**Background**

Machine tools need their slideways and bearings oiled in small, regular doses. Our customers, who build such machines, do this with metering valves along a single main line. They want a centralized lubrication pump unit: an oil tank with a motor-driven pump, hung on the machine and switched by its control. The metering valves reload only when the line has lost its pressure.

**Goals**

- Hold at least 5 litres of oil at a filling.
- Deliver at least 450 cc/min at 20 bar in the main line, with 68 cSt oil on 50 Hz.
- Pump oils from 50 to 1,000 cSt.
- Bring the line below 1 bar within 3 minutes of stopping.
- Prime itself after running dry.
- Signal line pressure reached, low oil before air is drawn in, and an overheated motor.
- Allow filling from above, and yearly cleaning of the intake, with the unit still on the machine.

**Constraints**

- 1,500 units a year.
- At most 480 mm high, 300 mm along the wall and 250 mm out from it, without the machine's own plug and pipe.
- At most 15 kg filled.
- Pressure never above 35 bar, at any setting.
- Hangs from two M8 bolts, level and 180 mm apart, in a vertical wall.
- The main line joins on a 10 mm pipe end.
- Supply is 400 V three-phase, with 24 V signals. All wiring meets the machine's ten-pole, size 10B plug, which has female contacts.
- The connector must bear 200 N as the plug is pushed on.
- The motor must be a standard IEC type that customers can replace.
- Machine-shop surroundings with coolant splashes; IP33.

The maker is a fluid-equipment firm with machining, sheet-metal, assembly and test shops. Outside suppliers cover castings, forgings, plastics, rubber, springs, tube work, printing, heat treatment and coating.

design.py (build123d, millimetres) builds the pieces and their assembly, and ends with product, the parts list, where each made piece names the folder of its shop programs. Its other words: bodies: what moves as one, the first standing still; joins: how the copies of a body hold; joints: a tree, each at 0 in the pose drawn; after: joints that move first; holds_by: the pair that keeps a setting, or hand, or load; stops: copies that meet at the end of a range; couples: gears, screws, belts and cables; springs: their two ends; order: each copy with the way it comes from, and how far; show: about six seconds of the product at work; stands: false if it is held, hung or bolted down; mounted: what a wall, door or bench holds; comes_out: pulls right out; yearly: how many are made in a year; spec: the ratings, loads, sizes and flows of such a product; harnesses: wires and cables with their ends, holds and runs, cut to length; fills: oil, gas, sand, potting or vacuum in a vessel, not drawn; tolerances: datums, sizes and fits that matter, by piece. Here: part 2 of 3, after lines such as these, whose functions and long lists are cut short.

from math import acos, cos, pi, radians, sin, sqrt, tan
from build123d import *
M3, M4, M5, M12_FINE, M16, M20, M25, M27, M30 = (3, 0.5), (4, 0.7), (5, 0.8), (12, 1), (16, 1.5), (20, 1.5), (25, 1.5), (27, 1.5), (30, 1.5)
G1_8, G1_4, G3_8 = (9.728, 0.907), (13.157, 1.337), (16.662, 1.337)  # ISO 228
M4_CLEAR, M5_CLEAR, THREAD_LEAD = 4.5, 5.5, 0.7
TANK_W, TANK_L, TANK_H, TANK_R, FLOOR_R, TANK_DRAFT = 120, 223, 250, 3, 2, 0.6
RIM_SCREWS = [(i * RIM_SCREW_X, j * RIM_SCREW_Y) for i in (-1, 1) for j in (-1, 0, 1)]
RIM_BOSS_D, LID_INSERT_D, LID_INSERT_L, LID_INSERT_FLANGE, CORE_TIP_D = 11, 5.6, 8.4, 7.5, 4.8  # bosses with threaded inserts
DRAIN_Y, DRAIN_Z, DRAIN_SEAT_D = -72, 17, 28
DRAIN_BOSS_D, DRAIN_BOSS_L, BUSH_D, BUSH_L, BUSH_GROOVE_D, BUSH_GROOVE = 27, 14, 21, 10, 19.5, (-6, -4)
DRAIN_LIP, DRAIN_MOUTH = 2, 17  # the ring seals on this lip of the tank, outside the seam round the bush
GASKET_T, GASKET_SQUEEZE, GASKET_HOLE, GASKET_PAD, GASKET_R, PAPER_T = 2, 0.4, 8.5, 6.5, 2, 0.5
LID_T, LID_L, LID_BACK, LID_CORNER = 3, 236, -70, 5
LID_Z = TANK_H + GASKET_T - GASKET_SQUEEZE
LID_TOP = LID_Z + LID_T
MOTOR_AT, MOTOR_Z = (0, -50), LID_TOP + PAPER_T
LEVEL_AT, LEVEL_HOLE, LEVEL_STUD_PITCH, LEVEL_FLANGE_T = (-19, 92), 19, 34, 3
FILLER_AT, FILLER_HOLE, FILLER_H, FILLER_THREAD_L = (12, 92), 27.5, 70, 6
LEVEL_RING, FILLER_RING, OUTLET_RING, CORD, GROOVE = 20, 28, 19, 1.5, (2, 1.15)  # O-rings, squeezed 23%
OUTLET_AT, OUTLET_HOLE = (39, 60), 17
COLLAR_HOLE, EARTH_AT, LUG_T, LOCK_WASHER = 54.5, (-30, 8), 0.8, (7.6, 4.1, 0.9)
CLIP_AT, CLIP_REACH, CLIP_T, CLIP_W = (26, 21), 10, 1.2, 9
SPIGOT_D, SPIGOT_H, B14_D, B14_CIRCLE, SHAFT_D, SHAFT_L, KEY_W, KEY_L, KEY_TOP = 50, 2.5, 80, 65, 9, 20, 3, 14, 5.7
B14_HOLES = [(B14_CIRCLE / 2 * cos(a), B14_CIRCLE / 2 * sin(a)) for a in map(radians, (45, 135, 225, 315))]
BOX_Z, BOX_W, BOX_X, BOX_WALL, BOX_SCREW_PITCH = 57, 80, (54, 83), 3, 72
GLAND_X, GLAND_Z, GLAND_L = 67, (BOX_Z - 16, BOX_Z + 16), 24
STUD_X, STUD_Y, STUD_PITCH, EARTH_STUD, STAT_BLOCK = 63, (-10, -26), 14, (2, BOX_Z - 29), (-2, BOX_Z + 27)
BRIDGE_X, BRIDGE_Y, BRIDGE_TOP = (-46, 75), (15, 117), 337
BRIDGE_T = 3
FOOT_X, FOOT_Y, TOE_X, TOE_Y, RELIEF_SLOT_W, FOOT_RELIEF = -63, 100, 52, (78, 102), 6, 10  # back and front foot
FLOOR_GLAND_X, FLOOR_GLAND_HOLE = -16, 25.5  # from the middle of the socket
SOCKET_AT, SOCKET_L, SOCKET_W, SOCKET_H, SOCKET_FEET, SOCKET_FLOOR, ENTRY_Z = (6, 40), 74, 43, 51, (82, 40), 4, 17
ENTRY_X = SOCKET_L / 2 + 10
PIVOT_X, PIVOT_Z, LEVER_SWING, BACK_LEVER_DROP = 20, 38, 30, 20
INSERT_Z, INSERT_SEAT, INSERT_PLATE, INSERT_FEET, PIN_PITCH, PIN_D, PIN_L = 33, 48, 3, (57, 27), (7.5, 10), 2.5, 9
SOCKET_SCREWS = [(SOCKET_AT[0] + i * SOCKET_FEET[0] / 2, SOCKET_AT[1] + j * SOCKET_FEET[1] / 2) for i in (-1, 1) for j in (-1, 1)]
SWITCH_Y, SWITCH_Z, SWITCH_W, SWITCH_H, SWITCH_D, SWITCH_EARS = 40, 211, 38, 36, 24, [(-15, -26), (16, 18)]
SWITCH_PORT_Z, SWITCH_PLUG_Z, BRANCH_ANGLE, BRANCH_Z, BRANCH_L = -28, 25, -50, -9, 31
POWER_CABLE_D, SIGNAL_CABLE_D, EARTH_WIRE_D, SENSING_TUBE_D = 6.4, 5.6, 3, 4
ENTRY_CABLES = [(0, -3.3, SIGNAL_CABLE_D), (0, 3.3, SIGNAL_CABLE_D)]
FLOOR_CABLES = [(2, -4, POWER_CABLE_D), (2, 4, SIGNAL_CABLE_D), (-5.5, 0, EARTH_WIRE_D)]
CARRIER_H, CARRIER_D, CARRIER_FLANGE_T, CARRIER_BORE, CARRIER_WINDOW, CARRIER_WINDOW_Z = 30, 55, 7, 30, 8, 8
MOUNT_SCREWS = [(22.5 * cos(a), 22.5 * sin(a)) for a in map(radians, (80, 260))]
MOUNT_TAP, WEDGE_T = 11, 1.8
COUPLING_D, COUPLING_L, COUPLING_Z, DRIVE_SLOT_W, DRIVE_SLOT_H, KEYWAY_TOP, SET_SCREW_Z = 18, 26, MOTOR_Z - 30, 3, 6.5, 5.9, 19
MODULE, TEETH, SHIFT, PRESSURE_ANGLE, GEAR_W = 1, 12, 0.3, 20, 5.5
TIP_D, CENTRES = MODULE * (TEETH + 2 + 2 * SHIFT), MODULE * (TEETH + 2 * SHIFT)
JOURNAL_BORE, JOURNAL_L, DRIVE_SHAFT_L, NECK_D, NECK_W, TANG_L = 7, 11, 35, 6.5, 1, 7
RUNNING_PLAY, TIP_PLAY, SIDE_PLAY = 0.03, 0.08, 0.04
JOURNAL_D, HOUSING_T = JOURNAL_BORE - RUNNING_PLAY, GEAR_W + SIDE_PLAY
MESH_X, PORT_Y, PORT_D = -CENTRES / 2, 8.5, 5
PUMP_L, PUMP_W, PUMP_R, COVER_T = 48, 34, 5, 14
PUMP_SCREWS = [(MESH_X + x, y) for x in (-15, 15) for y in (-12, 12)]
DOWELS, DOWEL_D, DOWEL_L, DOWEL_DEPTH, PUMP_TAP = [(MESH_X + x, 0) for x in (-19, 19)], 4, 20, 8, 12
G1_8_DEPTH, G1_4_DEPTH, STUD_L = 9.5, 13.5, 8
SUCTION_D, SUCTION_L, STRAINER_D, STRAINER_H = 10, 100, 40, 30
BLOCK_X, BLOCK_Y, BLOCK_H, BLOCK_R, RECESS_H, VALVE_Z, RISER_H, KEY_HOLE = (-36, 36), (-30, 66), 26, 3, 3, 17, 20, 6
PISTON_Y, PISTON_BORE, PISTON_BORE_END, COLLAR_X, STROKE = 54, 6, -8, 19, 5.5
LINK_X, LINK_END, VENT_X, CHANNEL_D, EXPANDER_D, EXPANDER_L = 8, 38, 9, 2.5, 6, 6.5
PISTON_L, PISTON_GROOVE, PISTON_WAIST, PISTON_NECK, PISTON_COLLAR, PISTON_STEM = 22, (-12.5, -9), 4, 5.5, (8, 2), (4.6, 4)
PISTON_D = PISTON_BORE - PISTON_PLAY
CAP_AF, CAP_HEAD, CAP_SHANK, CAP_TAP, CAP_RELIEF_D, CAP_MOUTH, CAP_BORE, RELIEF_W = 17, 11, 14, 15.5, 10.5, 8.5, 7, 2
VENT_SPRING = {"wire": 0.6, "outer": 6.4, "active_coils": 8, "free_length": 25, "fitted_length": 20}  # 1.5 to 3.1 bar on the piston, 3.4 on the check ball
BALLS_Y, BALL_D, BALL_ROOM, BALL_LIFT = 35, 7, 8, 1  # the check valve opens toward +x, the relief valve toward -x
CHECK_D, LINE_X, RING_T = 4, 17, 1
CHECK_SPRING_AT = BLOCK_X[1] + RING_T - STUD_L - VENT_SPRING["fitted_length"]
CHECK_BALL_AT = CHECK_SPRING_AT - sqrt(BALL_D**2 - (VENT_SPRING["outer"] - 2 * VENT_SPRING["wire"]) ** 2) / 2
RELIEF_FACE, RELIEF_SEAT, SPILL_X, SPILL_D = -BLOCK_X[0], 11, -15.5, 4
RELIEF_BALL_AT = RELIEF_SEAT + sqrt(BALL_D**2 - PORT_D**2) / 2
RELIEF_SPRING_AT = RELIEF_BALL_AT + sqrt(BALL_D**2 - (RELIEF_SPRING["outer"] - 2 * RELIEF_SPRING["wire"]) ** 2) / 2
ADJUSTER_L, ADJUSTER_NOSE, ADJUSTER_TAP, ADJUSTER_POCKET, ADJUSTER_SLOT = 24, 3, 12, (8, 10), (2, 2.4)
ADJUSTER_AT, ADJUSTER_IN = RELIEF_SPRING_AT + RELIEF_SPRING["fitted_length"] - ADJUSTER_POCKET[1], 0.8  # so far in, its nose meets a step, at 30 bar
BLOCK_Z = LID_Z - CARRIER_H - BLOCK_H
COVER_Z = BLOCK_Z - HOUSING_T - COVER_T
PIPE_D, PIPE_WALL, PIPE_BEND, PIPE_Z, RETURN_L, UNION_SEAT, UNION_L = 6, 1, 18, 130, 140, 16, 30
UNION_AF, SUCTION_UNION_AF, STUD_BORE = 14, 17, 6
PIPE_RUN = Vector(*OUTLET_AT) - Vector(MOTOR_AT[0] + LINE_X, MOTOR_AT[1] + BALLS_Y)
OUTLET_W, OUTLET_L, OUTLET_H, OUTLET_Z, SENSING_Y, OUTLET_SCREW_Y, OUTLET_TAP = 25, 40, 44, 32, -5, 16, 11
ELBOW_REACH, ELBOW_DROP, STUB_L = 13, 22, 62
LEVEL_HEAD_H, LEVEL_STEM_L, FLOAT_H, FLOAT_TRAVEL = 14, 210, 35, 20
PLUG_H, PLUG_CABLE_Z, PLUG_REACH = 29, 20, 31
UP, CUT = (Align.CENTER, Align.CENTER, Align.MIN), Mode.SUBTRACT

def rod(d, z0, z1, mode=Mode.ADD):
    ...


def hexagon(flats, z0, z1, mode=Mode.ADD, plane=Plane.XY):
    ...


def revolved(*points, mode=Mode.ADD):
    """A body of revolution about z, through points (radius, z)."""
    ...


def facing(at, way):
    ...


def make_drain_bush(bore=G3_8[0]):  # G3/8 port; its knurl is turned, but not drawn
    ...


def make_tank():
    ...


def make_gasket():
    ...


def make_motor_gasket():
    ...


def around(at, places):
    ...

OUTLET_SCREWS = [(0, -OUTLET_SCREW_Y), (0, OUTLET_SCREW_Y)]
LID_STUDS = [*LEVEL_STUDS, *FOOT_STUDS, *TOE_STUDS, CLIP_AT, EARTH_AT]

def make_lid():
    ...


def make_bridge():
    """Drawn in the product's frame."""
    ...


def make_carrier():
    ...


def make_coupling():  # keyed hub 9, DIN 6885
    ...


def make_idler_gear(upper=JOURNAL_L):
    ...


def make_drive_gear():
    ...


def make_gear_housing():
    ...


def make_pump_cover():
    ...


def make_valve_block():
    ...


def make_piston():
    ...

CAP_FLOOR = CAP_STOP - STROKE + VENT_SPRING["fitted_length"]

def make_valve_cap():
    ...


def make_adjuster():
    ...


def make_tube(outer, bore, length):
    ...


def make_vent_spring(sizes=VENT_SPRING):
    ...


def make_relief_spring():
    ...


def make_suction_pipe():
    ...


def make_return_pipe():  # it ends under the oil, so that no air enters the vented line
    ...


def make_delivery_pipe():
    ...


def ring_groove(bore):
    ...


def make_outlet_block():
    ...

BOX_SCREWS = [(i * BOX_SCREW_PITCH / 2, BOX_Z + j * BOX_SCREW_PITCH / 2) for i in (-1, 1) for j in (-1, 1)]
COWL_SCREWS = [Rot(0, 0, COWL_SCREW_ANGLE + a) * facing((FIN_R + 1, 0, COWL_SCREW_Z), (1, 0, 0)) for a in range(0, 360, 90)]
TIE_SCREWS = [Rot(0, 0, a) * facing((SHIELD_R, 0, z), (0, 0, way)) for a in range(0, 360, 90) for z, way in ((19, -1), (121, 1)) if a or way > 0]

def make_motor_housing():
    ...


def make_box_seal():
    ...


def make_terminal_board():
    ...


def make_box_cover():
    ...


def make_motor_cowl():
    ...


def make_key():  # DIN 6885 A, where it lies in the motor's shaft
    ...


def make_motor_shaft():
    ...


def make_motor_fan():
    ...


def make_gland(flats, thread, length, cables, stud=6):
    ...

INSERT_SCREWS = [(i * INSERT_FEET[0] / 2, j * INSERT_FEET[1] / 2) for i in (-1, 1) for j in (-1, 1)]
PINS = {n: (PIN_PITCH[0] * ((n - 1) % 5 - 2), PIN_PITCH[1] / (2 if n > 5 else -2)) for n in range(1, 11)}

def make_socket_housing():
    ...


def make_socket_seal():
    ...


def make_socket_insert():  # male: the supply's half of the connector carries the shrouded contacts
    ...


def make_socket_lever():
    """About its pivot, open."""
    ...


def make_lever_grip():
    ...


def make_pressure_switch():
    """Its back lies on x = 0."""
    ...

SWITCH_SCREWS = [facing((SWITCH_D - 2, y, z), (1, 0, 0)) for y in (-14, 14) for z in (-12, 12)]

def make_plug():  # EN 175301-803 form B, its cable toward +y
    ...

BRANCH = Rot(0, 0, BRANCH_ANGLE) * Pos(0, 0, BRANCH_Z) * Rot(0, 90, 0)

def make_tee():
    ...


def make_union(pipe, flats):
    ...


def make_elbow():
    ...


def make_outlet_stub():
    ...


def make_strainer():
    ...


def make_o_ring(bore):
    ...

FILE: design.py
def make_level_switch():
    with BuildPart() as switch:
        with BuildSketch():
            SlotOverall(LEVEL_STUD_PITCH + 12, 26, rotation=90)
        extrude(amount=LEVEL_FLANGE_T)
        ring_groove(LEVEL_RING)
        rod(18, 0, LEVEL_HEAD_H)
        with Locations((0, 0, LEVEL_HEAD_H - 4)):
            Box(21, 21, 4, align=UP)
        rod(M3[0], LEVEL_HEAD_H - 10, LEVEL_HEAD_H, CUT)
        rod(8, -LEVEL_STEM_L, 0)
        rod(14, -LEVEL_STEM_L, 2 - LEVEL_STEM_L)
        rod(14, 2 + FLOAT_H + FLOAT_TRAVEL - LEVEL_STEM_L, 4 + FLOAT_H + FLOAT_TRAVEL - LEVEL_STEM_L)
        with GridLocations(0, LEVEL_STUD_PITCH, 1, 2):
            Hole(M4_CLEAR / 2, LEVEL_FLANGE_T)
    return switch.part


def make_filler():
    with BuildPart() as filler:
        rod(M27[0], -12, 0)
        rod(34, 0, 3)
        ring_groove(FILLER_RING)
        rod(28, 3, FILLER_H)
        rod(M30[0], FILLER_H - FILLER_THREAD_L - 2, FILLER_H)
        rod(24, -36, -12)
        rod(21, -34, 6, CUT)
        rod(24, 6, FILLER_H, CUT)
        with Locations((0, 0, -24)):
            with PolarLocations(11.5, 16):
                Box(4, 1.5, 18, mode=CUT)
    return filler.part


def make_filler_cap():
    with BuildPart() as cap:
        rod(35, -FILLER_THREAD_L, 8)
        fillet(cap.edges().sort_by(Axis.Z)[-1], 2)
        with PolarLocations(18.5, 16):
            Hole(2, 8)
        rod(M30[0], -FILLER_THREAD_L, 0, CUT)
        rod(24, 0, 5, CUT)
        with Locations(facing((0, 0, 2.5), (1, 0, 0))):  # breather holes
            Hole(1.2)
    return cap.part


def make_screw_plug(thread, length, collar, key):  # DIN 908
    with BuildPart() as plug:
        rod(thread[0], -length, 0)
        rod(collar, 0, 3)
        chamfer(plug.edges().sort_by(Axis.Z)[-1], 0.5)
        hexagon(key, 3 - key, 3, CUT)
    return plug.part


def make_nut(d, flats, height):
    with BuildPart() as nut:
        hexagon(flats, 0, height)
        Hole(d / 2)
    return nut.part


def make_nylon_nut():  # ISO 10511
    with BuildPart() as nut:
        hexagon(7, 0, 3.2)
        rod(6.6, 3.2, 5)
        Hole(M4[0] / 2)
    return nut.part


def make_stud():
    with BuildPart() as stud:
        rod(M4[0], 0, 12)
        chamfer(stud.edges().sort_by(Axis.Z)[-1], 0.45)
    return stud.part


def make_lid_insert():  # the lid is screwed down onto its flange, which limits the gasket's squeeze
    with BuildPart() as insert:
        rod(LID_INSERT_D, -LID_INSERT_L, 0)
        rod(LID_INSERT_FLANGE, 0, LID_Z - TANK_H)
        Hole(M4[0] / 2)
    return insert.part


def make_cable_clip():
    with BuildPart() as clip:
        with BuildSketch(Plane.YZ):
            with Locations((CLIP_REACH, 0)):
                Rectangle(CLIP_REACH + CLIP_W / 2, 2 * CLIP_T, align=(Align.MAX, Align.MIN))
            with Locations((CLIP_REACH, SIGNAL_CABLE_D / 2 + CLIP_T)):
                Circle(SIGNAL_CABLE_D / 2 + CLIP_T)
                Circle(SIGNAL_CABLE_D / 2, mode=CUT)
        extrude(amount=CLIP_W / 2, both=True)
        Hole(M4_CLEAR / 2)
    return clip.part


def make_button_screw():  # ISO 7380 M4 x 12
    with BuildPart() as screw:
        rod(M4[0], -12, 0)
        revolved((0, 0), (3.8, 0), (3.8, 0.35), (3.4, 1), (1.6, 2.2), (0, 2.2))
        hexagon(2.5, 0.9, 2.2, CUT)
    return screw.part


def make_cap_screw(d, length):  # ISO 4762
    with BuildPart() as screw:
        rod(d, -length, 0)
        rod(1.5 * d + 1, 0, d)
        hexagon(d - 1, d / 2, d, CUT)
    return screw.part


def make_pan_screw(d, length, head, height):  # ISO 7045, ISO 7049
    with BuildPart() as screw:
        rod(d, -length, 0)
        rod(head, 0, height)
        fillet(screw.edges().sort_by(Axis.Z)[-1], height / 2)
        with Locations(*[Location((0, 0, height), a) for a in (0, 90)]):
            Box(head / 2, d / 5, height, mode=CUT)
    return screw.part


def make_pin(d, length):
    with BuildPart() as pin:
        rod(d, 0, length)
        chamfer(pin.edges().filter_by(GeomType.CIRCLE), d / 10)
    return pin.part


def make_set_screw():  # ISO 4026
    with BuildPart() as screw:
        rod(M4[0], -4, 0)
        chamfer(screw.edges().sort_by(Axis.Z)[0], 0.45)
        hexagon(2, -1.5, 0, CUT)
    return screw.part


def make_expander():  # it slides in to its step; then a ball is driven into the cup, whose ribs bite into the bore
    with BuildPart() as plug:
        rod(EXPANDER_D, 0, EXPANDER_L)
        rod(EXPANDER_D - 1.5, EXPANDER_L - 0.5, EXPANDER_L, CUT)
    return plug.part


def make_ball():
    with BuildPart() as ball:
        Sphere(BALL_D / 2)
    return ball.part


# Places
DOWN, TO_X, TO_Y = Rot(180, 0, 0), Rot(0, 90, 0), Rot(-90, 0, 0)
MOTOR = Pos(*MOTOR_AT, MOTOR_Z)
PUMP = Pos(*MOTOR_AT, BLOCK_Z)
GEARS = PUMP * Pos(0, 0, -GEAR_W - SIDE_PLAY / 2)
COVER = Pos(*MOTOR_AT, COVER_Z)
COUPLING = Pos(*MOTOR_AT, COUPLING_Z)
VENT = PUMP * Pos(0, PISTON_Y, VALVE_Z) * TO_X
CHECK = PUMP * Pos(0, BALLS_Y, VALVE_Z) * TO_X
RELIEF = CHECK * DOWN
LINE_PORT, RETURN_PORT = PUMP * Pos(LINE_X, BALLS_Y, 0) * DOWN, PUMP * Pos(VENT_X, PISTON_Y, 0) * DOWN
SUCTION = COVER * Pos(MESH_X, -PORT_Y, 0)
STRAINER = SUCTION * Pos(0, 0, -SUCTION_L - 2 * UNION_SEAT)
OUTLET = Pos(*OUTLET_AT, LID_TOP)
ELBOW = OUTLET * Pos(OUTLET_W / 2, SENSING_Y, OUTLET_Z) * TO_X * Rot(0, 0, 90)
LEVEL = Pos(*LEVEL_AT, LID_TOP)
LEVEL_PLUG = LEVEL * Pos(0, 0, LEVEL_HEAD_H) * Rot(0, 0, 180)
CLIP = Pos(*CLIP_AT, LID_TOP)
FILLER = Pos(*FILLER_AT, LID_TOP)
SOCKET = Pos(*SOCKET_AT, BRIDGE_TOP)
ENTRY = SOCKET * Pos(ENTRY_X, 0, ENTRY_Z) * TO_X
FLOOR_GLAND = SOCKET * Pos(FLOOR_GLAND_X, 0, -BRIDGE_T) * DOWN
LEVERS = [SOCKET * Pos(PIVOT_X, 0, PIVOT_Z), SOCKET * Rot(0, 0, 180) * Pos(PIVOT_X, 0, PIVOT_Z) * Rot(0, BACK_LEVER_DROP, 0)]
SWITCH = Pos(BRIDGE_X[1], SWITCH_Y, SWITCH_Z)
SWITCH_PLUG = SWITCH * Pos(SWITCH_D / 2, 0, SWITCH_PLUG_Z)
TEE = SWITCH * Pos(SWITCH_D / 2, 0, SWITCH_PORT_Z)
GLANDS = [MOTOR * Pos(GLAND_X, BOX_W / 2 - 1, z) * TO_Y for z in GLAND_Z]
DRAIN = Pos(TANK_W / 2, DRAIN_Y, DRAIN_Z) * TO_X
MOTOR_SEATS = [Pos(x, y, LID_Z - CARRIER_FLANGE_T) * DOWN for x, y in around(MOTOR_AT, B14_HOLES)]
BLOCK_SEATS = [PUMP * Pos(x, y, 0) * DOWN for x, y in MOUNT_SCREWS]
COVER_SEATS = [COVER * Pos(x, y, 0) * DOWN for x, y in PUMP_SCREWS]
OUTLET_SEATS = [Pos(x, y, LID_Z) * DOWN for x, y in around(OUTLET_AT, OUTLET_SCREWS)]
ON_WASHER = Pos(0, 0, WEDGE_T)
FIXINGS = [*[Pos(x, y, BRIDGE_TOP) for x, y in SOCKET_SCREWS], *[SWITCH * Pos(0, y, z) * TO_X for y, z in SWITCH_EARS]]
STUD_NUTS = [Pos(*at, LID_TOP + t) for at, t in zip(LID_STUDS, [LEVEL_FLANGE_T] * 2 + [BRIDGE_T] * 4 + [2 * CLIP_T, LUG_T + LOCK_WASHER[2]])]

if __name__ == "__main__":
    union, suction_union, dowel = make_union(PIPE_D, UNION_AF), make_union(SUCTION_D, SUCTION_UNION_AF), make_pin(DOWEL_D, DOWEL_L)
    plug, lever, grip = make_plug(), make_socket_lever(), make_lever_grip()
    assembly = Compound(children=[
        Location() * make_tank(),  # Tank-1
        DRAIN * Pos(0, 0, -DRAIN_LIP) * make_drain_bush(),  # Drain bush-1
        DRAIN * make_tube(23, DRAIN_MOUTH, 1.5),  # Drain ring-1
        DRAIN * Pos(0, 0, 1.5) * make_screw_plug(G3_8, 12, 22, 8),  # Drain plug-1
        *[Pos(*at, TANK_H) * make_lid_insert() for at in RIM_SCREWS],  # Lid insert
        Pos(0, 0, TANK_H - GASKET_SQUEEZE / 2) * make_gasket(),  # Gasket-1
        Pos(0, 0, LID_Z) * make_lid(),  # Lid-1
        *[Pos(*at, LID_TOP) * make_button_screw() for at in RIM_SCREWS],  # Lid screw
        *[Pos(*at, LID_Z) * make_stud() for at in LID_STUDS[:-1]],  # Stud
        Pos(*EARTH_AT, LID_Z) * make_stud(),  # Earth stud-1
        Pos(*MOTOR_AT, LID_TOP) * make_motor_gasket(),  # Motor gasket-1
        MOTOR * make_motor_housing(),  # Motor housing-1
        MOTOR * make_motor_cowl(),  # Motor cowl-1
        MOTOR * make_motor_shaft(),  # Motor shaft-1
        MOTOR * make_key(),  # Shaft key-1
        MOTOR * make_motor_fan(),  # Motor fan-1
        MOTOR * make_box_seal(),  # Terminal box seal-1
        MOTOR * make_terminal_board(),  # Terminal board-1
        *[MOTOR * at * make_pan_screw(4, 6, 8, 3.1) for at in COWL_SCREWS],  # Cowl screw
        *[MOTOR * at * make_cap_screw(4, 25) for at in TIE_SCREWS],  # Tie screw
        MOTOR * make_box_cover(),  # Terminal box cover-1
        *[MOTOR * Pos(BOX_X[1] + 6, y, z) * TO_X * make_pan_screw(4, 12, 8, 3.1) for y, z in BOX_SCREWS],  # Box screw
        GLANDS[0] * make_gland(19, M16, GLAND_L, [(0, 0, POWER_CABLE_D)]),  # Power gland-1
        GLANDS[1] * make_gland(17, M16, GLAND_L, [(0, 0, SIGNAL_CABLE_D)]),  # Thermostat gland-1
        COUPLING * make_coupling(),  # Coupling-1
        COUPLING * Pos(-SHAFT_D / 2 - 4, 0, SET_SCREW_Z) * Rot(0, -90, 0) * make_set_screw(),  # Set screw-1
        PUMP * Pos(0, 0, BLOCK_H) * make_carrier(),  # Pump carrier-1
        *[at * make_tube(9, 5.4, WEDGE_T) for at in MOTOR_SEATS + BLOCK_SEATS],  # Large wedge washer
        *[at * make_tube(7.6, 4.4, WEDGE_T) for at in COVER_SEATS + OUTLET_SEATS],  # Small wedge washer
        *[at * ON_WASHER * make_cap_screw(5, 20) for at in MOTOR_SEATS],  # Motor screw
        PUMP * make_valve_block(),  # Valve block-1
        *[at * ON_WASHER * make_cap_screw(5, 35) for at in BLOCK_SEATS],  # Block screw
        *[PUMP * Pos(x, y, -(HOUSING_T + DOWEL_L) / 2) * dowel for x, y in DOWELS],  # Dowel
        PUMP * Pos(0, 0, -HOUSING_T) * make_gear_housing(),  # Gear housing-1
        GEARS * make_drive_gear(),  # Drive gear-1
        GEARS * Pos(-CENTRES, 0, 0) * Rot(0, 0, 180 / TEETH) * make_idler_gear(),  # Idler gear-1
        COVER * make_pump_cover(),  # Pump cover-1
        *[at * ON_WASHER * make_cap_screw(4, 30) for at in COVER_SEATS],  # Pump screw
        VENT * Pos(0, 0, COLLAR_X) * make_piston(),  # Vent piston-1
        VENT * Pos(0, 0, COLLAR_X + PISTON_COLLAR[1]) * make_vent_spring(),  # Vent spring-1
        VENT * Pos(0, 0, BLOCK_X[1]) * make_valve_cap(),  # Valve cap-1
        CHECK * Pos(0, 0, CHECK_BALL_AT) * make_ball(),  # Check ball-1
        CHECK * Pos(0, 0, CHECK_SPRING_AT) * make_vent_spring(),  # Check spring-1
        CHECK * Pos(0, 0, BLOCK_X[1]) * make_tube(14, 10.2, RING_T),  # Check ring-1
        CHECK * Pos(0, 0, BLOCK_X[1] + RING_T) * make_screw_plug(G1_8, STUD_L, 14, 5),  # Check plug-1
        RELIEF * Pos(0, 0, RELIEF_BALL_AT) * make_ball(),  # Relief ball-1
        RELIEF * Pos(0, 0, RELIEF_SPRING_AT) * make_relief_spring(),  # Relief spring-1
        RELIEF * Pos(0, 0, ADJUSTER_AT) * make_adjuster(),  # Relief adjuster-1
        RELIEF * Pos(0, 0, RELIEF_FACE) * make_nut(12, 18, 6),  # Lock nut-1
        *[PUMP * Pos(x, BLOCK_Y[1] - EXPANDER_L, VALVE_Z) * TO_Y * make_expander() for x in (MESH_X, LINK_X)],  # Expander plug
        *[at * suction_union for at in (SUCTION * DOWN, STRAINER)],  # Suction union
        STRAINER * Pos(0, 0, UNION_SEAT) * make_suction_pipe(),  # Suction pipe-1
        STRAINER * make_strainer(),  # Strainer-1
        *[at * union for at in (LINE_PORT, OUTLET * DOWN, RETURN_PORT)],  # Union
        RETURN_PORT * Pos(0, 0, UNION_SEAT) * make_return_pipe(),  # Return pipe-1
        Plane((OUTLET_AT[0] - PIPE_RUN.X, OUTLET_AT[1] - PIPE_RUN.Y, PIPE_Z), x_dir=PIPE_RUN, z_dir=(0, 0, 1)).location * make_delivery_pipe(),  # Delivery pipe-1
        OUTLET * Pos(0, 0, GROOVE[1] / 2) * make_o_ring(OUTLET_RING),  # Outlet O-ring-1
        OUTLET * make_outlet_block(),  # Outlet block-1
        *[at * ON_WASHER * make_cap_screw(4, 12) for at in OUTLET_SEATS],  # Outlet screw
        OUTLET * Pos(0, OUTLET_L / 2, OUTLET_Z) * TO_Y * Rot(0, 0, 30) * make_outlet_stub(),  # Outlet stub-1
        ELBOW * make_elbow(),  # Elbow-1
        LEVEL * make_level_switch(),  # Level switch-1
        LEVEL * Pos(0, 0, 2 - LEVEL_STEM_L) * make_tube(18, 9, FLOAT_H),  # Float-1
        LEVEL * Pos(0, 0, GROOVE[1] / 2) * make_o_ring(LEVEL_RING),  # Level O-ring-1
        FILLER * Pos(0, 0, GROOVE[1] / 2) * make_o_ring(FILLER_RING),  # Filler O-ring-1
        FILLER * make_filler(),  # Filler-1
        FILLER * Pos(0, 0, FILLER_H) * make_filler_cap(),  # Filler cap-1
        FILLER * Pos(0, 0, -LID_T - 6) * make_nut(M27[0], 32, 6),  # Filler nut-1
        Pos(*EARTH_AT, LID_TOP + LUG_T) * make_tube(*LOCK_WASHER),  # Lock washer-1
        CLIP * make_cable_clip(),  # Cable clip-1
        Location() * make_bridge(),  # Bridge-1
        *[at * make_nylon_nut() for at in STUD_NUTS],  # Stud nut
        FLOOR_GLAND * make_gland(29, M25, GLAND_L, FLOOR_CABLES, BRIDGE_T + SOCKET_FLOOR),  # Floor gland-1
        SOCKET * make_socket_housing(),  # Socket housing-1
        SOCKET * make_socket_seal(),  # Socket seal-1
        SOCKET * make_socket_insert(),  # Socket insert-1
        *[SOCKET * Pos(x, y, INSERT_SEAT + INSERT_PLATE) * make_pan_screw(3, 8, 5.6, 2.4) for x, y in INSERT_SCREWS],  # Insert screw
        *[at * lever for at in LEVERS],  # Socket lever
        *[at * grip for at in LEVERS],  # Lever grip
        ENTRY * make_gland(24, M20, 20, ENTRY_CABLES),  # Socket gland-1
        SWITCH * make_pressure_switch(),  # Pressure switch-1
        *[SWITCH * at * make_pan_screw(3, 8, 5.6, 2.4) for at in SWITCH_SCREWS],  # Switch cover screw
        *[at * Pos(0, 0, 4) * make_cap_screw(4, 14) for at in FIXINGS],  # Fixing screw
        *[at * Pos(0, 0, -BRIDGE_T) * DOWN * make_nylon_nut() for at in FIXINGS],  # Fixing nut
        *[at * plug for at in (SWITCH_PLUG, LEVEL_PLUG)],  # Switch plug
        *[at * Pos(0, 0, PLUG_H - 2) * make_pan_screw(3, 35, 5.6, 2.4) for at in (SWITCH_PLUG, LEVEL_PLUG)],  # Plug screw
        TEE * make_tee(),  # Tee-1
    ])


def point(place, x=0, y=0, z=0):
    """A point of a placed piece, in the product's frame."""
    return list((place * Pos(x, y, z)).position)


def thread(size, start, end, male=False):
    return {"male": male, "d": size[0], "pitch": size[1], "from": list(start), "to": list(end)}


def made(folder, material, finish, *threads):
    return {"folder": folder, "material": material, "finish": finish, **({"threads": list(threads)} if threads else {})}


def bought(name, material, finish, grams, *threads):
    return {"bought": name, "material": material, "finish": finish, "grams": grams, **({"threads": list(threads)} if threads else {})}


def copies(name, *numbers):
    return [f"{name}-{n}" for n in (range(1, numbers[0] + 1) if len(numbers) == 1 else range(numbers[0], numbers[1] + 1))]


def dowel_holes(z):
    return [{"at": [x, y, z], "size": "H7", "position": 0.015} for x, y in DOWELS]


def put(names, way, travel):
    return {"put": [names] if isinstance(names, str) else names, "from": way, "travel": travel}


PX, PY, PZ, NX, NY, NZ = [1, 0, 0], [0, 1, 0], [0, 0, 1], [-1, 0, 0], [0, -1, 0], [0, 0, -1]
MOTOR_NAME = "IEC induction motor 56 B14, 0.09 kW, 1340 rpm, 230/400 V, with winding thermostat and direction arrow"
SOCKET_NAME = "heavy-duty connector 10B, surface housing with two levers, entries M20 in the side and M25 in the floor"
INSERT_NAME = "heavy-duty connector 10B, male insert, 10 pins and earth, screw terminals, 16 A 500 V"
SWITCH_NAME = "pressure switch G1/4, 10 to 20 bar, 24 V 1 A"
LEVEL_NAME = "float switch, reed contact 24 V 0.5 A, stem 210, hollow float for oil"
FILLER_NAME = "filler breather M27 with long neck and basket"
BLUE, BLACK = "#12479e paint", "black plastic"
STUD = thread(G1_8, (0, 0, 0), (0, 0, -STUD_L), True)
GLAND_STUD = thread(M16, (0, 0, 0), (0, 0, -6), True)


def contacts(*numbers):
    """Screw terminals under the insert: 1 to 5 in one row, 6 to 10 in the other, earth at both ends."""
    places = {"PE": (-28, 0), "PE2": (28, 0), **PINS}
    pins = {str(n): point(SOCKET, *places[n], INSERT_Z) for n in numbers}
    return {"on": "Socket insert-1", "by": "ferrule", "at": [sum(v) / len(v) for v in zip(*pins.values())], "out": NZ, "pins": pins}


def cable(name, kind, start, holds, way, strip, cores):
    """A cable that ends in the socket's housing; its cores (net, terminal, pin, colour, amps) go on far enough to wire the insert outside."""
    tail = {pin: "earth" if pin == "PE" else "socket" for _, _, pin, *_ in cores}
    ends = {end: contacts(*[pin for pin in tail if tail[pin] == end]) for end in tail.values()}
    tails = [{"via": ["strip", TAILS, "socket"], "cover": "sleeve"}, ["strip", EARTH_TAIL, "earth"]] if "PE" in tail else [["strip", TAILS, "socket"]]
    return {"name": name, "after": "Switch plug-1", "ends": {"unit": start, "strip": strip, **ends}, "holds": holds, "runs": [["unit", *way, "strip"], *tails],
            "cables": [{**kind, "from": "unit", "to": "strip", "cores": [[net, n, n, *rest] for net, n, _, *rest in cores]}],
            "wires": [[net, f"strip.{n}", f"{tail[pin]}.{pin}", f"0.75 mm2 {colour}", *amps] for net, n, pin, colour, *amps in cores]}


def floor_hold(k):
    return {"by": "Floor gland-1", "at": point(FLOOR_GLAND, *FLOOR_CABLES[k][:2], GLAND_L - 5), "along": PZ}


def motor_cable(name, kind, k, gland, start, way, cores):
    """From the terminal box, through one of its glands and the gland in the socket's floor."""
    holds = {"gland": {"by": gland, "at": point(GLANDS[k], z=GLAND_L - 5), "along": PY}, "floor": floor_hold(k)}
    strip = {"by": "strip", "at": point(FLOOR_GLAND, *FLOOR_CABLES[k][:2], -BRIDGE_T - SOCKET_FLOOR), "along": PZ}
    return cable(name, {"kind": kind, "d": FLOOR_CABLES[k][2]}, {"on": "Terminal board-1", "out": PY, **start}, holds, [*way, "floor", 26], strip, cores)


def signal_cable(name, switch, k, place, pins, way, **clips):
    """From a switch's plug, through the socket's side gland."""
    start = {"on": switch, "drawn": f"Switch plug-{k + 1}", "by": "DIN 43650 plug 2", "at": point(place, 0, PLUG_REACH, PLUG_CABLE_Z), "out": list((place * Pos(0, 1, 0)).position - place.position)}
    holds = {"gland": {"by": "Socket gland-1", "at": point(ENTRY, *ENTRY_CABLES[k][:2], 15), "along": NX}, **clips}
    strip = {"by": "strip", "at": point(ENTRY, *ENTRY_CABLES[k][:2], -14), "along": NX}
    cores = [(f"{name} +24V", "1", pins[0], "red", 0.1), (f"{name} signal", "2", pins[1], "white", 0.1)]
    return cable(name, {"kind": "2x0.75 white cable", "d": SIGNAL_CABLE_D}, start, holds, [*way, "gland", 29], strip, cores)


STUDS = {**{phase: point(MOTOR, STUD_X, STUD_Y[0], BOX_Z + k * STUD_PITCH) for phase, k in zip("UVW", (-1, 0, 1))}, "PE": point(MOTOR, STUD_X, *EARTH_STUD)}
TAILS, EARTH_TAIL = 75, 90  # the earth core lets go last; a sleeve keeps the phases from the signal cores
harnesses = [  # contactor, overload relay, fuses and the 24 V supply belong to the machine
    motor_cable("Motor supply", "4x0.75 black cable", 0, "Power gland-1", {"by": "ring M4", "at": STUDS["U"], "row": PX, "pins": STUDS},
                [52, "gland", 118, [45, 35, 290], [26, 36, 285], [8, 40, 288], [-5, 43, 299]],
                [("L1", "U", 1, "brown", 0.6), ("L2", "V", 2, "black", 0.6), ("L3", "W", 3, "grey", 0.6), ("PE", "PE", "PE", "green-yellow")]),
    motor_cable("Thermostat", "2x0.75 black cable", 1, "Thermostat gland-1", {"by": "ferrule", "at": point(MOTOR, STUD_X + 2, *STAT_BLOCK), "row": PZ, "pitch": 6},
                [59, "gland", 132, [58, 31, 322], [42, 32, 308], [28, 29, 294], [12, 30, 288], [-3, 33, 295]], [("T1", "1", 4, "red", 0.1), ("T2", "2", 5, "white", 0.1)]),
    {"name": "Lid earth", "after": "Switch plug-1",
     "ends": {"lid": {"on": "Earth stud-1", "by": "ring M4", "at": [*EARTH_AT, LID_TOP], "out": PY, "row": PZ}, "socket": contacts("PE2")}, "holds": {"floor": floor_hold(2)},
     "runs": [["lid", 75, [-29, 35, 268], [-24, 35, 288], "floor", 110, "socket"]], "wires": [["PE", "lid.1", "socket.PE2", "1.5 mm2 green-yellow"]]},
    signal_cable("Pressure", "Pressure switch-1", 0, SWITCH_PLUG, (6, 7), [160, [87, 100, 268], [92, 92, 303], [96, 66, 328], [92, 43, 348]]),
    signal_cable("Level", "Level switch-1", 1, LEVEL_PLUG, (8, 9),
                 [73, [-13, 43, 281], [2, 33, 265], "clip", 252, [52, 31, 261], [66, 41, 258], [68, 54, 246], [69, 69, 238], [77, 88, 238], [82, 103, 254], [83, 106, 276], [86, 93, 308], [92, 71, 335], [92, 49, 351]],
                 clip={"by": "Cable clip-1", "at": point(CLIP, 0, CLIP_REACH, SIGNAL_CABLE_D / 2 + CLIP_T), "along": PX}),
    {"name": "Sensing tube", "after": "Drain plug-1",
     "ends": {"tee": {"on": "Tee-1", "by": "fitting", "at": point(TEE * BRANCH, z=BRANCH_L), "out": [cos(radians(BRANCH_ANGLE)), sin(radians(BRANCH_ANGLE)), 0]},
              "elbow": {"on": "Elbow-1", "by": "fitting", "at": point(ELBOW, ELBOW_DROP, 0, ELBOW_REACH), "out": PY}},
     "holds": {"tie": {"tie": "Bridge-1", "at": [BRIDGE_X[1] - BRIDGE_T - SENSING_TUBE_D / 2 - 0.3, TOE_Y[1] + RELIEF_SLOT_W, LID_TOP + FOOT_RELIEF / 2], "along": PZ}},
     "runs": [["tee", 340, [130, 6, 166], [142, 0, 140], [139, 3, 110], [128, 20, 92], [106, 53, 94], [88, 86, 124], [78, 102, 170], [71, 108, 228], "tie", 48, "elbow"]],
     "cables": [{"kind": "yellow PA hose 4x2.5", "d": SENSING_TUBE_D, "from": "tee", "to": "elbow"}]}]
RISER, OUTLET_MOUTH = point(PUMP, MESH_X, PORT_Y, 3), point(OUTLET, 0, OUTLET_L / 2 + STUB_L - 3, OUTLET_Z)
RETURN_MOUTH = point(RETURN_PORT, z=UNION_SEAT + RETURN_L - 3)

product = {
    "name": "Centralized lubrication pump unit, 6 litres",
    "yearly": 1500,
    "pieces": {
        "Tank": made("tank", "PA6", "#e6e1c8 plastic"),
        "Drain bush": made("drain_bush", "brass C360", "brass", thread(G3_8, (0, 0, 0), (0, 0, -BUSH_L))),
        "Motor gasket": made("motor_gasket", "card", "card"),
        "Gasket": made("gasket", "rubber NBR", "black rubber"),
        "Lid": made("lid", "mild steel S235", "#3f474f paint"),
        "Bridge": made("bridge", "galvanised steel DX51D", "zinc steel"),
        "Pump carrier": made("carrier", "aluminium 6061-T6", "aluminium"),
        "Coupling": made("coupling", "steel C45", "blackened steel"),
        "Valve block": made("valve_block", "cast iron", "cast iron",
                            thread(M12_FINE, (BLOCK_X[1], PISTON_Y, VALVE_Z), (BLOCK_X[1] - CAP_TAP, PISTON_Y, VALVE_Z)),
                            thread(M12_FINE, (BLOCK_X[0], BALLS_Y, VALVE_Z), (BLOCK_X[0] + ADJUSTER_TAP, BALLS_Y, VALVE_Z))),
        "Gear housing": made("gear_housing", "cast iron", "cast iron"),
        "Pump cover": made("pump_cover", "cast iron", "cast iron", thread(G1_8, (MESH_X, -PORT_Y, 0), (MESH_X, -PORT_Y, G1_8_DEPTH))),
        "Drive gear": made("drive_gear", "case-hardening steel 16MnCr5", "steel"),
        "Idler gear": made("idler_gear", "case-hardening steel 16MnCr5", "steel"),
        "Vent piston": made("piston", "bearing steel 100Cr6", "steel"),
        "Vent spring": made("vent_spring", "spring steel", "steel"),
        "Check spring": made("vent_spring", "spring steel", "steel"),
        "Relief spring": made("relief_spring", "spring steel", "steel"),
        "Valve cap": made("valve_cap", "free-cutting steel 11SMnPb30", "zinc steel", thread(M12_FINE, (0, 0, -RELIEF_W), (0, 0, -CAP_SHANK), True)),
        "Relief adjuster": made("adjuster", "free-cutting steel 11SMnPb30", "zinc steel", thread(M12_FINE, (0, 0, ADJUSTER_NOSE), (0, 0, ADJUSTER_L), True)),
        **{f"{name} pipe": made(f"{name.lower()}_pipe", "mild steel S235", "zinc steel") for name in ("Suction", "Delivery", "Return")},
        "Outlet block": made("outlet_block", "aluminium 6061-T6", "aluminium"),
        "Motor housing": bought(MOTOR_NAME, "aluminium", BLUE, 2700, *[thread(M5, (x, y, 0), (x, y, 10)) for x, y in B14_HOLES],
                                *[thread(M4, (BOX_X[1], y, z), (BOX_X[1] - 9, y, z)) for y, z in BOX_SCREWS],
                                *[thread(M16, (GLAND_X, BOX_W / 2 - 1, z), (GLAND_X, BOX_W / 2 - 7, z)) for z in GLAND_Z]),
        "Motor cowl": bought(MOTOR_NAME, "mild steel", BLUE, 150),
        "Motor shaft": bought(MOTOR_NAME, "steel C45", "steel", 90),
        "Shaft key": bought("parallel key DIN6885 A 3 x 3 x 14, steel C45", "steel C45", "steel", 1),
        "Motor fan": bought(MOTOR_NAME, "PP", BLACK, 20),
        "Terminal box seal": bought(MOTOR_NAME, "rubber NBR", "black rubber", 10),
        "Terminal board": bought(MOTOR_NAME, "bakelite", "#d9d2b8 plastic", 30),
        "Cowl screw": bought(MOTOR_NAME, "steel", "zinc steel", 1),
        "Tie screw": bought(MOTOR_NAME, "steel", "zinc steel", 3),
        "Terminal box cover": bought("terminal box cover, sold with the motor", "aluminium", BLUE, 70),  # part of the motor, taken off for wiring
        "Power gland": bought("nylon gland M16 x 1.5 for a tapped wall", "PA6", "white plastic", 7, GLAND_STUD),
        "Thermostat gland": bought("brass gland M16 x 1.5 for a tapped wall", "brass", "nickel-plated", 25, GLAND_STUD),
        "Socket gland": bought("brass gland M20 x 1.5 with a seal for two cables", "brass", "nickel-plated", 40, thread(M20, (0, 0, 0), (0, 0, -6), True)),
        "Floor gland": bought("brass gland M25 x 1.5 with O-ring and a seal for three cables", "brass", "nickel-plated", 60, thread(M25, (0, 0, 0), (0, 0, -BRIDGE_T - SOCKET_FLOOR), True)),
        "Socket housing": bought(SOCKET_NAME, "aluminium", "#a4a6b0 paint", 150, thread(M20, (ENTRY_X, 0, ENTRY_Z), (ENTRY_X - 10, 0, ENTRY_Z)),
                                 thread(M25, (FLOOR_GLAND_X, 0, 0), (FLOOR_GLAND_X, 0, SOCKET_FLOOR)), *[thread(M3, (x, y, INSERT_SEAT), (x, y, INSERT_SEAT - 7)) for x, y in INSERT_SCREWS]),
        "Socket seal": bought(SOCKET_NAME, "rubber NBR", "black rubber", 4),
        "Socket insert": bought(INSERT_NAME, "PC V0", "#d9d6c0 plastic", 60),
        "Socket lever": bought(SOCKET_NAME, "stainless steel 304", "stainless steel", 20),
        "Lever grip": bought(SOCKET_NAME, "PC", "#4a4448 plastic", 6),
        "Pressure switch": bought(SWITCH_NAME, "aluminium", "black paint", 120, thread(G1_4, (SWITCH_D / 2, 0, SWITCH_PORT_Z), (SWITCH_D / 2, 0, SWITCH_PORT_Z + 13)),
                                  thread(M3, (SWITCH_D / 2, 0, SWITCH_PLUG_Z), (SWITCH_D / 2, 0, SWITCH_PLUG_Z - 10)),
                                  *[thread(M3, point(at), point(at, z=-9)) for at in SWITCH_SCREWS]),
        "Switch plug": bought("angled plug EN 175301-803 form B", "PA6", BLACK, 18),
        "Tee": bought("swivel test tee G1/4 with captive seal, a compression branch for 4 mm tube and a capped run, 100 bar", "steel", "zinc steel", 70, thread(G1_4, (0, 0, 0), (0, 0, 10), True)),
        "Union": bought("cutting-ring union G1/8, 6 mm tube, with captive seal, 250 bar", "steel", "zinc steel", 30, STUD),
        "Suction union": bought("cutting-ring union G1/8, 10 mm tube, stud bored 6, with captive seal, 100 bar", "steel", "zinc steel", 45, STUD),
        "Elbow": bought("swivel compression elbow G1/8, 4 mm tube, with captive seal, 100 bar", "brass", "nickel-plated", 20, STUD),
        "Outlet stub": bought("standpipe adaptor G1/4, 10 mm, with captive seal", "steel", "zinc steel", 45, thread(G1_4, (0, 0, 0), (0, 0, -12), True)),
        "Strainer": bought("suction strainer G1/8, 250 micron", "stainless steel 304", "stainless steel", 30, thread(G1_8, (0, 0, 0), (0, 0, -11))),
        "Level switch": bought(LEVEL_NAME, "PA6", BLACK, 60, thread(M3, (0, 0, LEVEL_HEAD_H), (0, 0, LEVEL_HEAD_H - 10))),

        "Float": bought(LEVEL_NAME, "PP", BLACK, 4),
        "Filler": bought(FILLER_NAME, "PA6", BLACK, 25, thread(M27, (0, 0, 0), (0, 0, -12), True), thread(M30, (0, 0, FILLER_H - FILLER_THREAD_L - 2), (0, 0, FILLER_H), True)),
        "Filler cap": bought(FILLER_NAME, "PA6", BLACK, 8, thread(M30, (0, 0, -FILLER_THREAD_L), (0, 0, 0))),
        "Filler nut": bought("lock nut M27 x 1.5, nylon", "PA6", BLACK, 4, thread(M27, (0, 0, 0), (0, 0, 6))),
        "Drain plug": bought("screw plug DIN908 G3/8, steel, hexagon socket 8", "mild steel S235", "blackened steel", 25, thread(G3_8, (0, 0, -2), (0, 0, -12), True)),
        "Check plug": bought("screw plug DIN908 G1/8, steel, hexagon socket 5", "mild steel S235", "zinc steel", 7, thread(G1_8, (0, 0, -RING_T), (0, 0, -STUD_L), True)),
        "Expander plug": bought("ball expander sealing plug 6 x 6.5, 350 bar", "steel", "zinc steel", 1),
        "Lid insert": bought("flanged heat-set insert M4, 5.6 x 10, knurled brass", "brass", "brass", 1.3, thread(M4, (0, 0, LID_Z - TANK_H), (0, 0, -LID_INSERT_L))),
        "Cable clip": bought("nylon P-clip for 5.6 mm cable, hole for M4", "PA6", BLACK, 0.5),
        "Lock washer": bought("spring lock washer M4, DIN 127 B, 4.1 x 7.6 x 0.9", "spring steel", "zinc steel", 0.2),
        "Large wedge washer": bought("pair of wedge-locking washers M5, DIN 25201, 5.4 x 9 x 1.8", "steel", "zinc steel", 0.5),
        "Small wedge washer": bought("pair of wedge-locking washers M4, DIN 25201, 4.4 x 7.6 x 1.8", "steel", "zinc steel", 0.4),
        "Check ring": bought("flat sealing ring DIN 7603 10 x 14 x 1, copper, for M10", "copper, annealed", "copper", 0.6),
        "Drain ring": bought("flat sealing ring DIN 7603 17 x 23 x 1.5, fibre", "fibre", BLACK, 1),
        **{name: {"bought": size} for name, size in {
            "Lid screw": "ISO7380 M4x12", "Box screw": "ISO7045 M4x12", "Set screw": "ISO4026 M4x4", "Motor screw": "ISO4762 M5x20",
            "Block screw": "ISO4762 M5x35", "Pump screw": "ISO4762 M4x30", "Outlet screw": "ISO4762 M4x12",
            "Stud": "STUD M4x12", "Earth stud": "STUD M4x12", "Stud nut": "ISO10511 M4", "Fixing nut": "ISO10511 M4",
            "Fixing screw": "ISO4762 M4x14", "Switch cover screw": "ISO7045 M3x8", "Insert screw": "ISO7045 M3x8", "Plug screw": "ISO7045 M3x35",
            "Level O-ring": f"ORING {LEVEL_RING}x{CORD}", "Filler O-ring": f"ORING {FILLER_RING}x{CORD}", "Outlet O-ring": f"ORING {OUTLET_RING}x{CORD}",
            "Dowel": "ISO2338 4x20", "Check ball": "BALL 7", "Relief ball": "BALL 7", "Lock nut": "ISO4035 M12x1"}.items()},
    },
    "bodies": {"frame": ["Lid-1"], "rotor": ["Motor shaft-1", "Shaft key-1", "Motor fan-1", "Coupling-1", "Set screw-1", "Drive gear-1"],
               "idler": ["Idler gear-1"], "piston": ["Vent piston-1"], "check ball": ["Check ball-1"], "ball": ["Relief ball-1"], "float": ["Float-1"],
               "adjuster": ["Relief adjuster-1"], "lock nut": ["Lock nut-1"], "cap": ["Filler cap-1"],
               "front lever": ["Socket lever-1", "Lever grip-1"], "back lever": ["Socket lever-2", "Lever grip-2"]},
    "joins": [["Drain bush-1", "Tank-1", "overmould"],
              *[[stud, "Lid-1", "press"] for stud in (*copies("Stud", 7), "Earth stud-1")],  # their ribbed heads are clinched into the sheet
              *[[insert, "Tank-1", "press"] for insert in copies("Lid insert", 6)],  # pressed in hot
              *[[plug, "Valve block-1", "press"] for plug in copies("Expander plug", 2)],
              *[[f"{name} pipe-1", union, "crimp"] for name, unions in (("Suction", copies("Suction union", 2)), ("Delivery", copies("Union", 2)), ("Return", ["Union-3"]))
                for union in unions]],  # a nut drives a cutting ring into the pipe, and can be undone
    "joints": [
        {"name": "motor", "type": "hinge", "on": "frame", "moves": "rotor", "at": point(GEARS), "axis": PZ},  # it pumps anticlockwise, seen from above
        {"name": "idler", "type": "hinge", "on": "frame", "moves": "idler", "at": point(GEARS, -CENTRES), "axis": PZ},
        {"name": "vent", "type": "slide", "on": "frame", "moves": "piston", "at": point(VENT, z=COLLAR_X), "axis": PX, "range": [0, STROKE], "holds_by": "load"},
        # The full flow lifts the balls by hundredths only
        {"name": "check", "type": "slide", "on": "frame", "moves": "check ball", "at": point(CHECK, z=CHECK_BALL_AT), "axis": PX, "range": [0, BALL_LIFT], "holds_by": "load"},
        {"name": "relief", "type": "slide", "on": "frame", "moves": "ball", "at": point(RELIEF, z=RELIEF_BALL_AT), "axis": NX, "range": [0, BALL_LIFT], "holds_by": "load"},
        {"name": "setting", "type": "screw", "on": "frame", "moves": "adjuster", "at": point(RELIEF, z=RELIEF_FACE), "axis": NX, "pitch": M12_FINE[1],
         "range": [-360 * ADJUSTER_IN, 790], "after": {"lock": 360}, "holds_by": ["Lock nut-1", "Valve block-1"]},  # 30 down to 13 bar
        {"name": "lock", "type": "screw", "on": "adjuster", "moves": "lock nut", "at": point(RELIEF, z=RELIEF_FACE), "axis": NX, "pitch": M12_FINE[1], "range": [0, 360]},
        {"name": "filling", "type": "screw", "on": "frame", "moves": "cap", "at": point(FILLER), "axis": PZ, "pitch": M30[1], "range": [0, 360 * FILLER_THREAD_L / M30[1]], "comes_out": True},
        {"name": "level", "type": "slide", "on": "frame", "moves": "float", "at": point(LEVEL, z=-LEVEL_STEM_L), "axis": PZ, "range": [0, FLOAT_TRAVEL], "holds_by": "load"},
        # The levers snap over the pins of the machine's plug, which is not drawn
        {"name": "front latch", "type": "hinge", "on": "frame", "moves": "front lever", "at": point(LEVERS[0]), "axis": NY, "range": [0, LEVER_SWING], "holds_by": "hand"},
        {"name": "back latch", "type": "hinge", "on": "frame", "moves": "back lever", "at": point(LEVERS[1]), "axis": PY, "range": [0, LEVER_SWING + BACK_LEVER_DROP], "holds_by": "hand"}],
    "stops": [{"joint": "vent", "at": 0, "between": ["Vent piston-1", "Valve block-1"]}, {"joint": "vent", "at": STROKE, "between": ["Vent piston-1", "Valve cap-1"]},
              {"joint": "relief", "at": 0, "between": ["Relief ball-1", "Valve block-1"]}, {"joint": "check", "at": 0, "between": ["Check ball-1", "Valve block-1"]},
              {"joint": "setting", "at": -360 * ADJUSTER_IN, "between": ["Relief adjuster-1", "Valve block-1"]},
              *[{"joint": "level", "at": at, "between": ["Float-1", "Level switch-1"]} for at in (0, FLOAT_TRAVEL)]],
    "couples": [{"follows": "idler", "drive": "motor", "ratio": -1, "between": ["Idler gear-1", "Drive gear-1"]}],
    "springs": [{"copy": "Vent spring-1", "from": ["piston", point(VENT, z=COLLAR_X + PISTON_COLLAR[1])], "to": ["frame", point(VENT, z=BLOCK_X[1] + CAP_FLOOR)]},
                {"copy": "Check spring-1", "from": ["check ball", point(CHECK, z=CHECK_SPRING_AT)], "to": ["frame", point(CHECK, z=CHECK_SPRING_AT + VENT_SPRING["fitted_length"])]},
                {"copy": "Relief spring-1", "from": ["ball", point(RELIEF, z=RELIEF_SPRING_AT)], "to": ["adjuster", point(RELIEF, z=ADJUSTER_AT + ADJUSTER_POCKET[1])]}],
    "order": [
        put("Lid-1", PZ, 0), put([*copies("Stud", 7), "Earth stud-1"], NZ, 15), put("Motor gasket-1", PZ, 40),
        put(["Motor housing-1", "Motor cowl-1", "Motor shaft-1", "Motor fan-1", "Terminal box seal-1", "Terminal board-1", *copies("Cowl screw", 4), *copies("Tie screw", 7)], PZ, 40),
        put("Shaft key-1", PX, 10), put("Coupling-1", NZ, 30), put("Set screw-1", NX, 60), put("Pump carrier-1", NZ, 45), put(copies("Large wedge washer", 4), NZ, 30), put(copies("Motor screw", 4), NZ, 50),
        {"group": "pump", "steps": [
            put("Valve block-1", PZ, 0), put(copies("Expander plug", 2), PY, 15), put(copies("Dowel", 2), NZ, 20), put("Gear housing-1", NZ, 25), put("Drive gear-1", NZ, 60), put("Idler gear-1", NZ, 35),
            put("Pump cover-1", NZ, 25), put(copies("Small wedge washer", 4), NZ, 10), put(copies("Pump screw", 4), NZ, 40),
            put("Vent piston-1", PX, 40), put("Vent spring-1", PX, 30), put("Valve cap-1", PX, 30),
            put("Check ball-1", PX, 40), put("Check spring-1", PX, 35), put("Check ring-1", PX, 10), put("Check plug-1", PX, 15),
            put("Relief ball-1", NX, 30), put("Relief spring-1", NX, 30), put("Relief adjuster-1", NX, 20), put("Lock nut-1", NX, 20),
            put("Union-1", NZ, 25), put("Union-3", NZ, 45), put("Suction union-1", NZ, 25)]},
        put("@pump", NZ, 30), put(copies("Large wedge washer", 5, 6), NZ, 60), put(copies("Block screw", 2), NZ, 90),
        {"group": "outlet", "steps": [put("Outlet block-1", PZ, 0), put("Union-2", NZ, 20), put("Elbow-1", PX, 20), put("Outlet stub-1", PY, 20)]},
        put("Outlet O-ring-1", PZ, 10), put("@outlet", PZ, 40), put(copies("Small wedge washer", 5, 6), NZ, 35), put(copies("Outlet screw", 2), NZ, 45),
        put("Delivery pipe-1", NZ, 30), put("Return pipe-1", NZ, 30),
        {"group": "suction", "steps": [put("Strainer-1", PZ, 0), put("Suction union-2", PZ, 15), put("Suction pipe-1", PZ, 20)]}, put("@suction", NZ, 20),
        {"group": "bridge", "steps": [
            put("Bridge-1", PZ, 0), put(["Socket housing-1", "Socket seal-1", *copies("Socket lever", 2), *copies("Lever grip", 2)], PZ, 30),
            *[{"put": [f"Fixing screw-{n}" for n in pair], "path": [[0, 0, 14.5], [0, way, 0]]} for pair, way in (((1, 3), -15), ((2, 4), 15))],
            put(copies("Fixing nut", 4), NZ, 20), put("Floor gland-1", NZ, 20), put("Socket gland-1", PX, 30)]},
        put(["Power gland-1", "Thermostat gland-1"], PY, 15), put("Cable clip-1", PZ, 15), put("@bridge", PZ, 170), put(copies("Stud nut", 3, 6), PZ, 45),
        put("Pressure switch-1", PX, 30), put(copies("Fixing screw", 5, 6), PX, 35), {"put": copies("Fixing nut", 5, 6), "path": [[-10, 0, 0], [0, 0, -230]]}, put(copies("Switch cover screw", 4), PX, 15),
        put("Filler O-ring-1", PZ, 90), put(["Filler-1", "Filler cap-1"], PZ, 130), put("Filler nut-1", NZ, 70),
        put("Level O-ring-1", PZ, 90), put(["Level switch-1", "Float-1"], PZ, 300), put(copies("Stud nut", 2), PZ, 90),
        put("Tee-1", NZ, 20), put("Switch plug-2", PZ, 10), put("Switch plug-1", PZ, 20), put(copies("Plug screw", 2), PZ, 45), put("Lock washer-1", PZ, 180), put("Stud nut-8", PZ, 180),
        {"put": ["Stud nut-7"], "path": [[0, 0, 12], [0, -13, 0], [0, 0, 170]]},
        put("Socket insert-1", PZ, 45), put(copies("Insert screw", 4), PZ, 30), put("Terminal box cover-1", PX, 20), put(copies("Box screw", 4), PX, 20),
        {"group": "tank", "steps": [put("Tank-1", PZ, 0), put("Drain bush-1", PX, 15), put(copies("Lid insert", 6), PZ, 15)]},  # the bush lies in the mould, and the tank is moulded round it
        put("Gasket-1", NZ, 260), put("@tank", NZ, 260), put([*copies("Lid screw", 4), "Lid screw-6"], PZ, 180),
        {"put": ["Lid screw-5"], "path": [[0, 0, 14], [45, 0, 0]]},  # an angled key turns it under the glands
        put("Drain ring-1", PX, 15), put("Drain plug-1", PX, 20)],
    "harnesses": harnesses,
    "tolerances": {"Vent piston": {"features": [{"at": [PISTON_D / 2, 0, z], "size": "h5"} for z in ((PISTON_GROOVE[0] - PISTON_L) / 2, PISTON_GROOVE[1] / 2)]},
                   "Valve block": {"datums": [[PUMP_L / 2, 0, 0], [JOURNAL_BORE / 2, 0, BLOCK_H / 2], [*DOWELS[0], DOWEL_DEPTH / 2]],
                                   "features": [{"at": [0, PISTON_Y, VALVE_Z], "size": "H5", "ra": 0.2}, *dowel_holes(DOWEL_DEPTH / 2)]},
                   "Gear housing": {"features": dowel_holes(HOUSING_T / 2)}, "Pump cover": {"features": dowel_holes(COVER_T - DOWEL_DEPTH / 2)}},
    "stands": False, "mounted": ["Lid-1"],  # in use two M8 bolts hold the lid's flange to the machine; the tank stands only in store
    "fills": [{"in": "Tank-1", "of": "mineral oil", "litres": 5.5}],  # filled to 17 under the lid; the tank of nominally 6 litres holds 6.3 empty
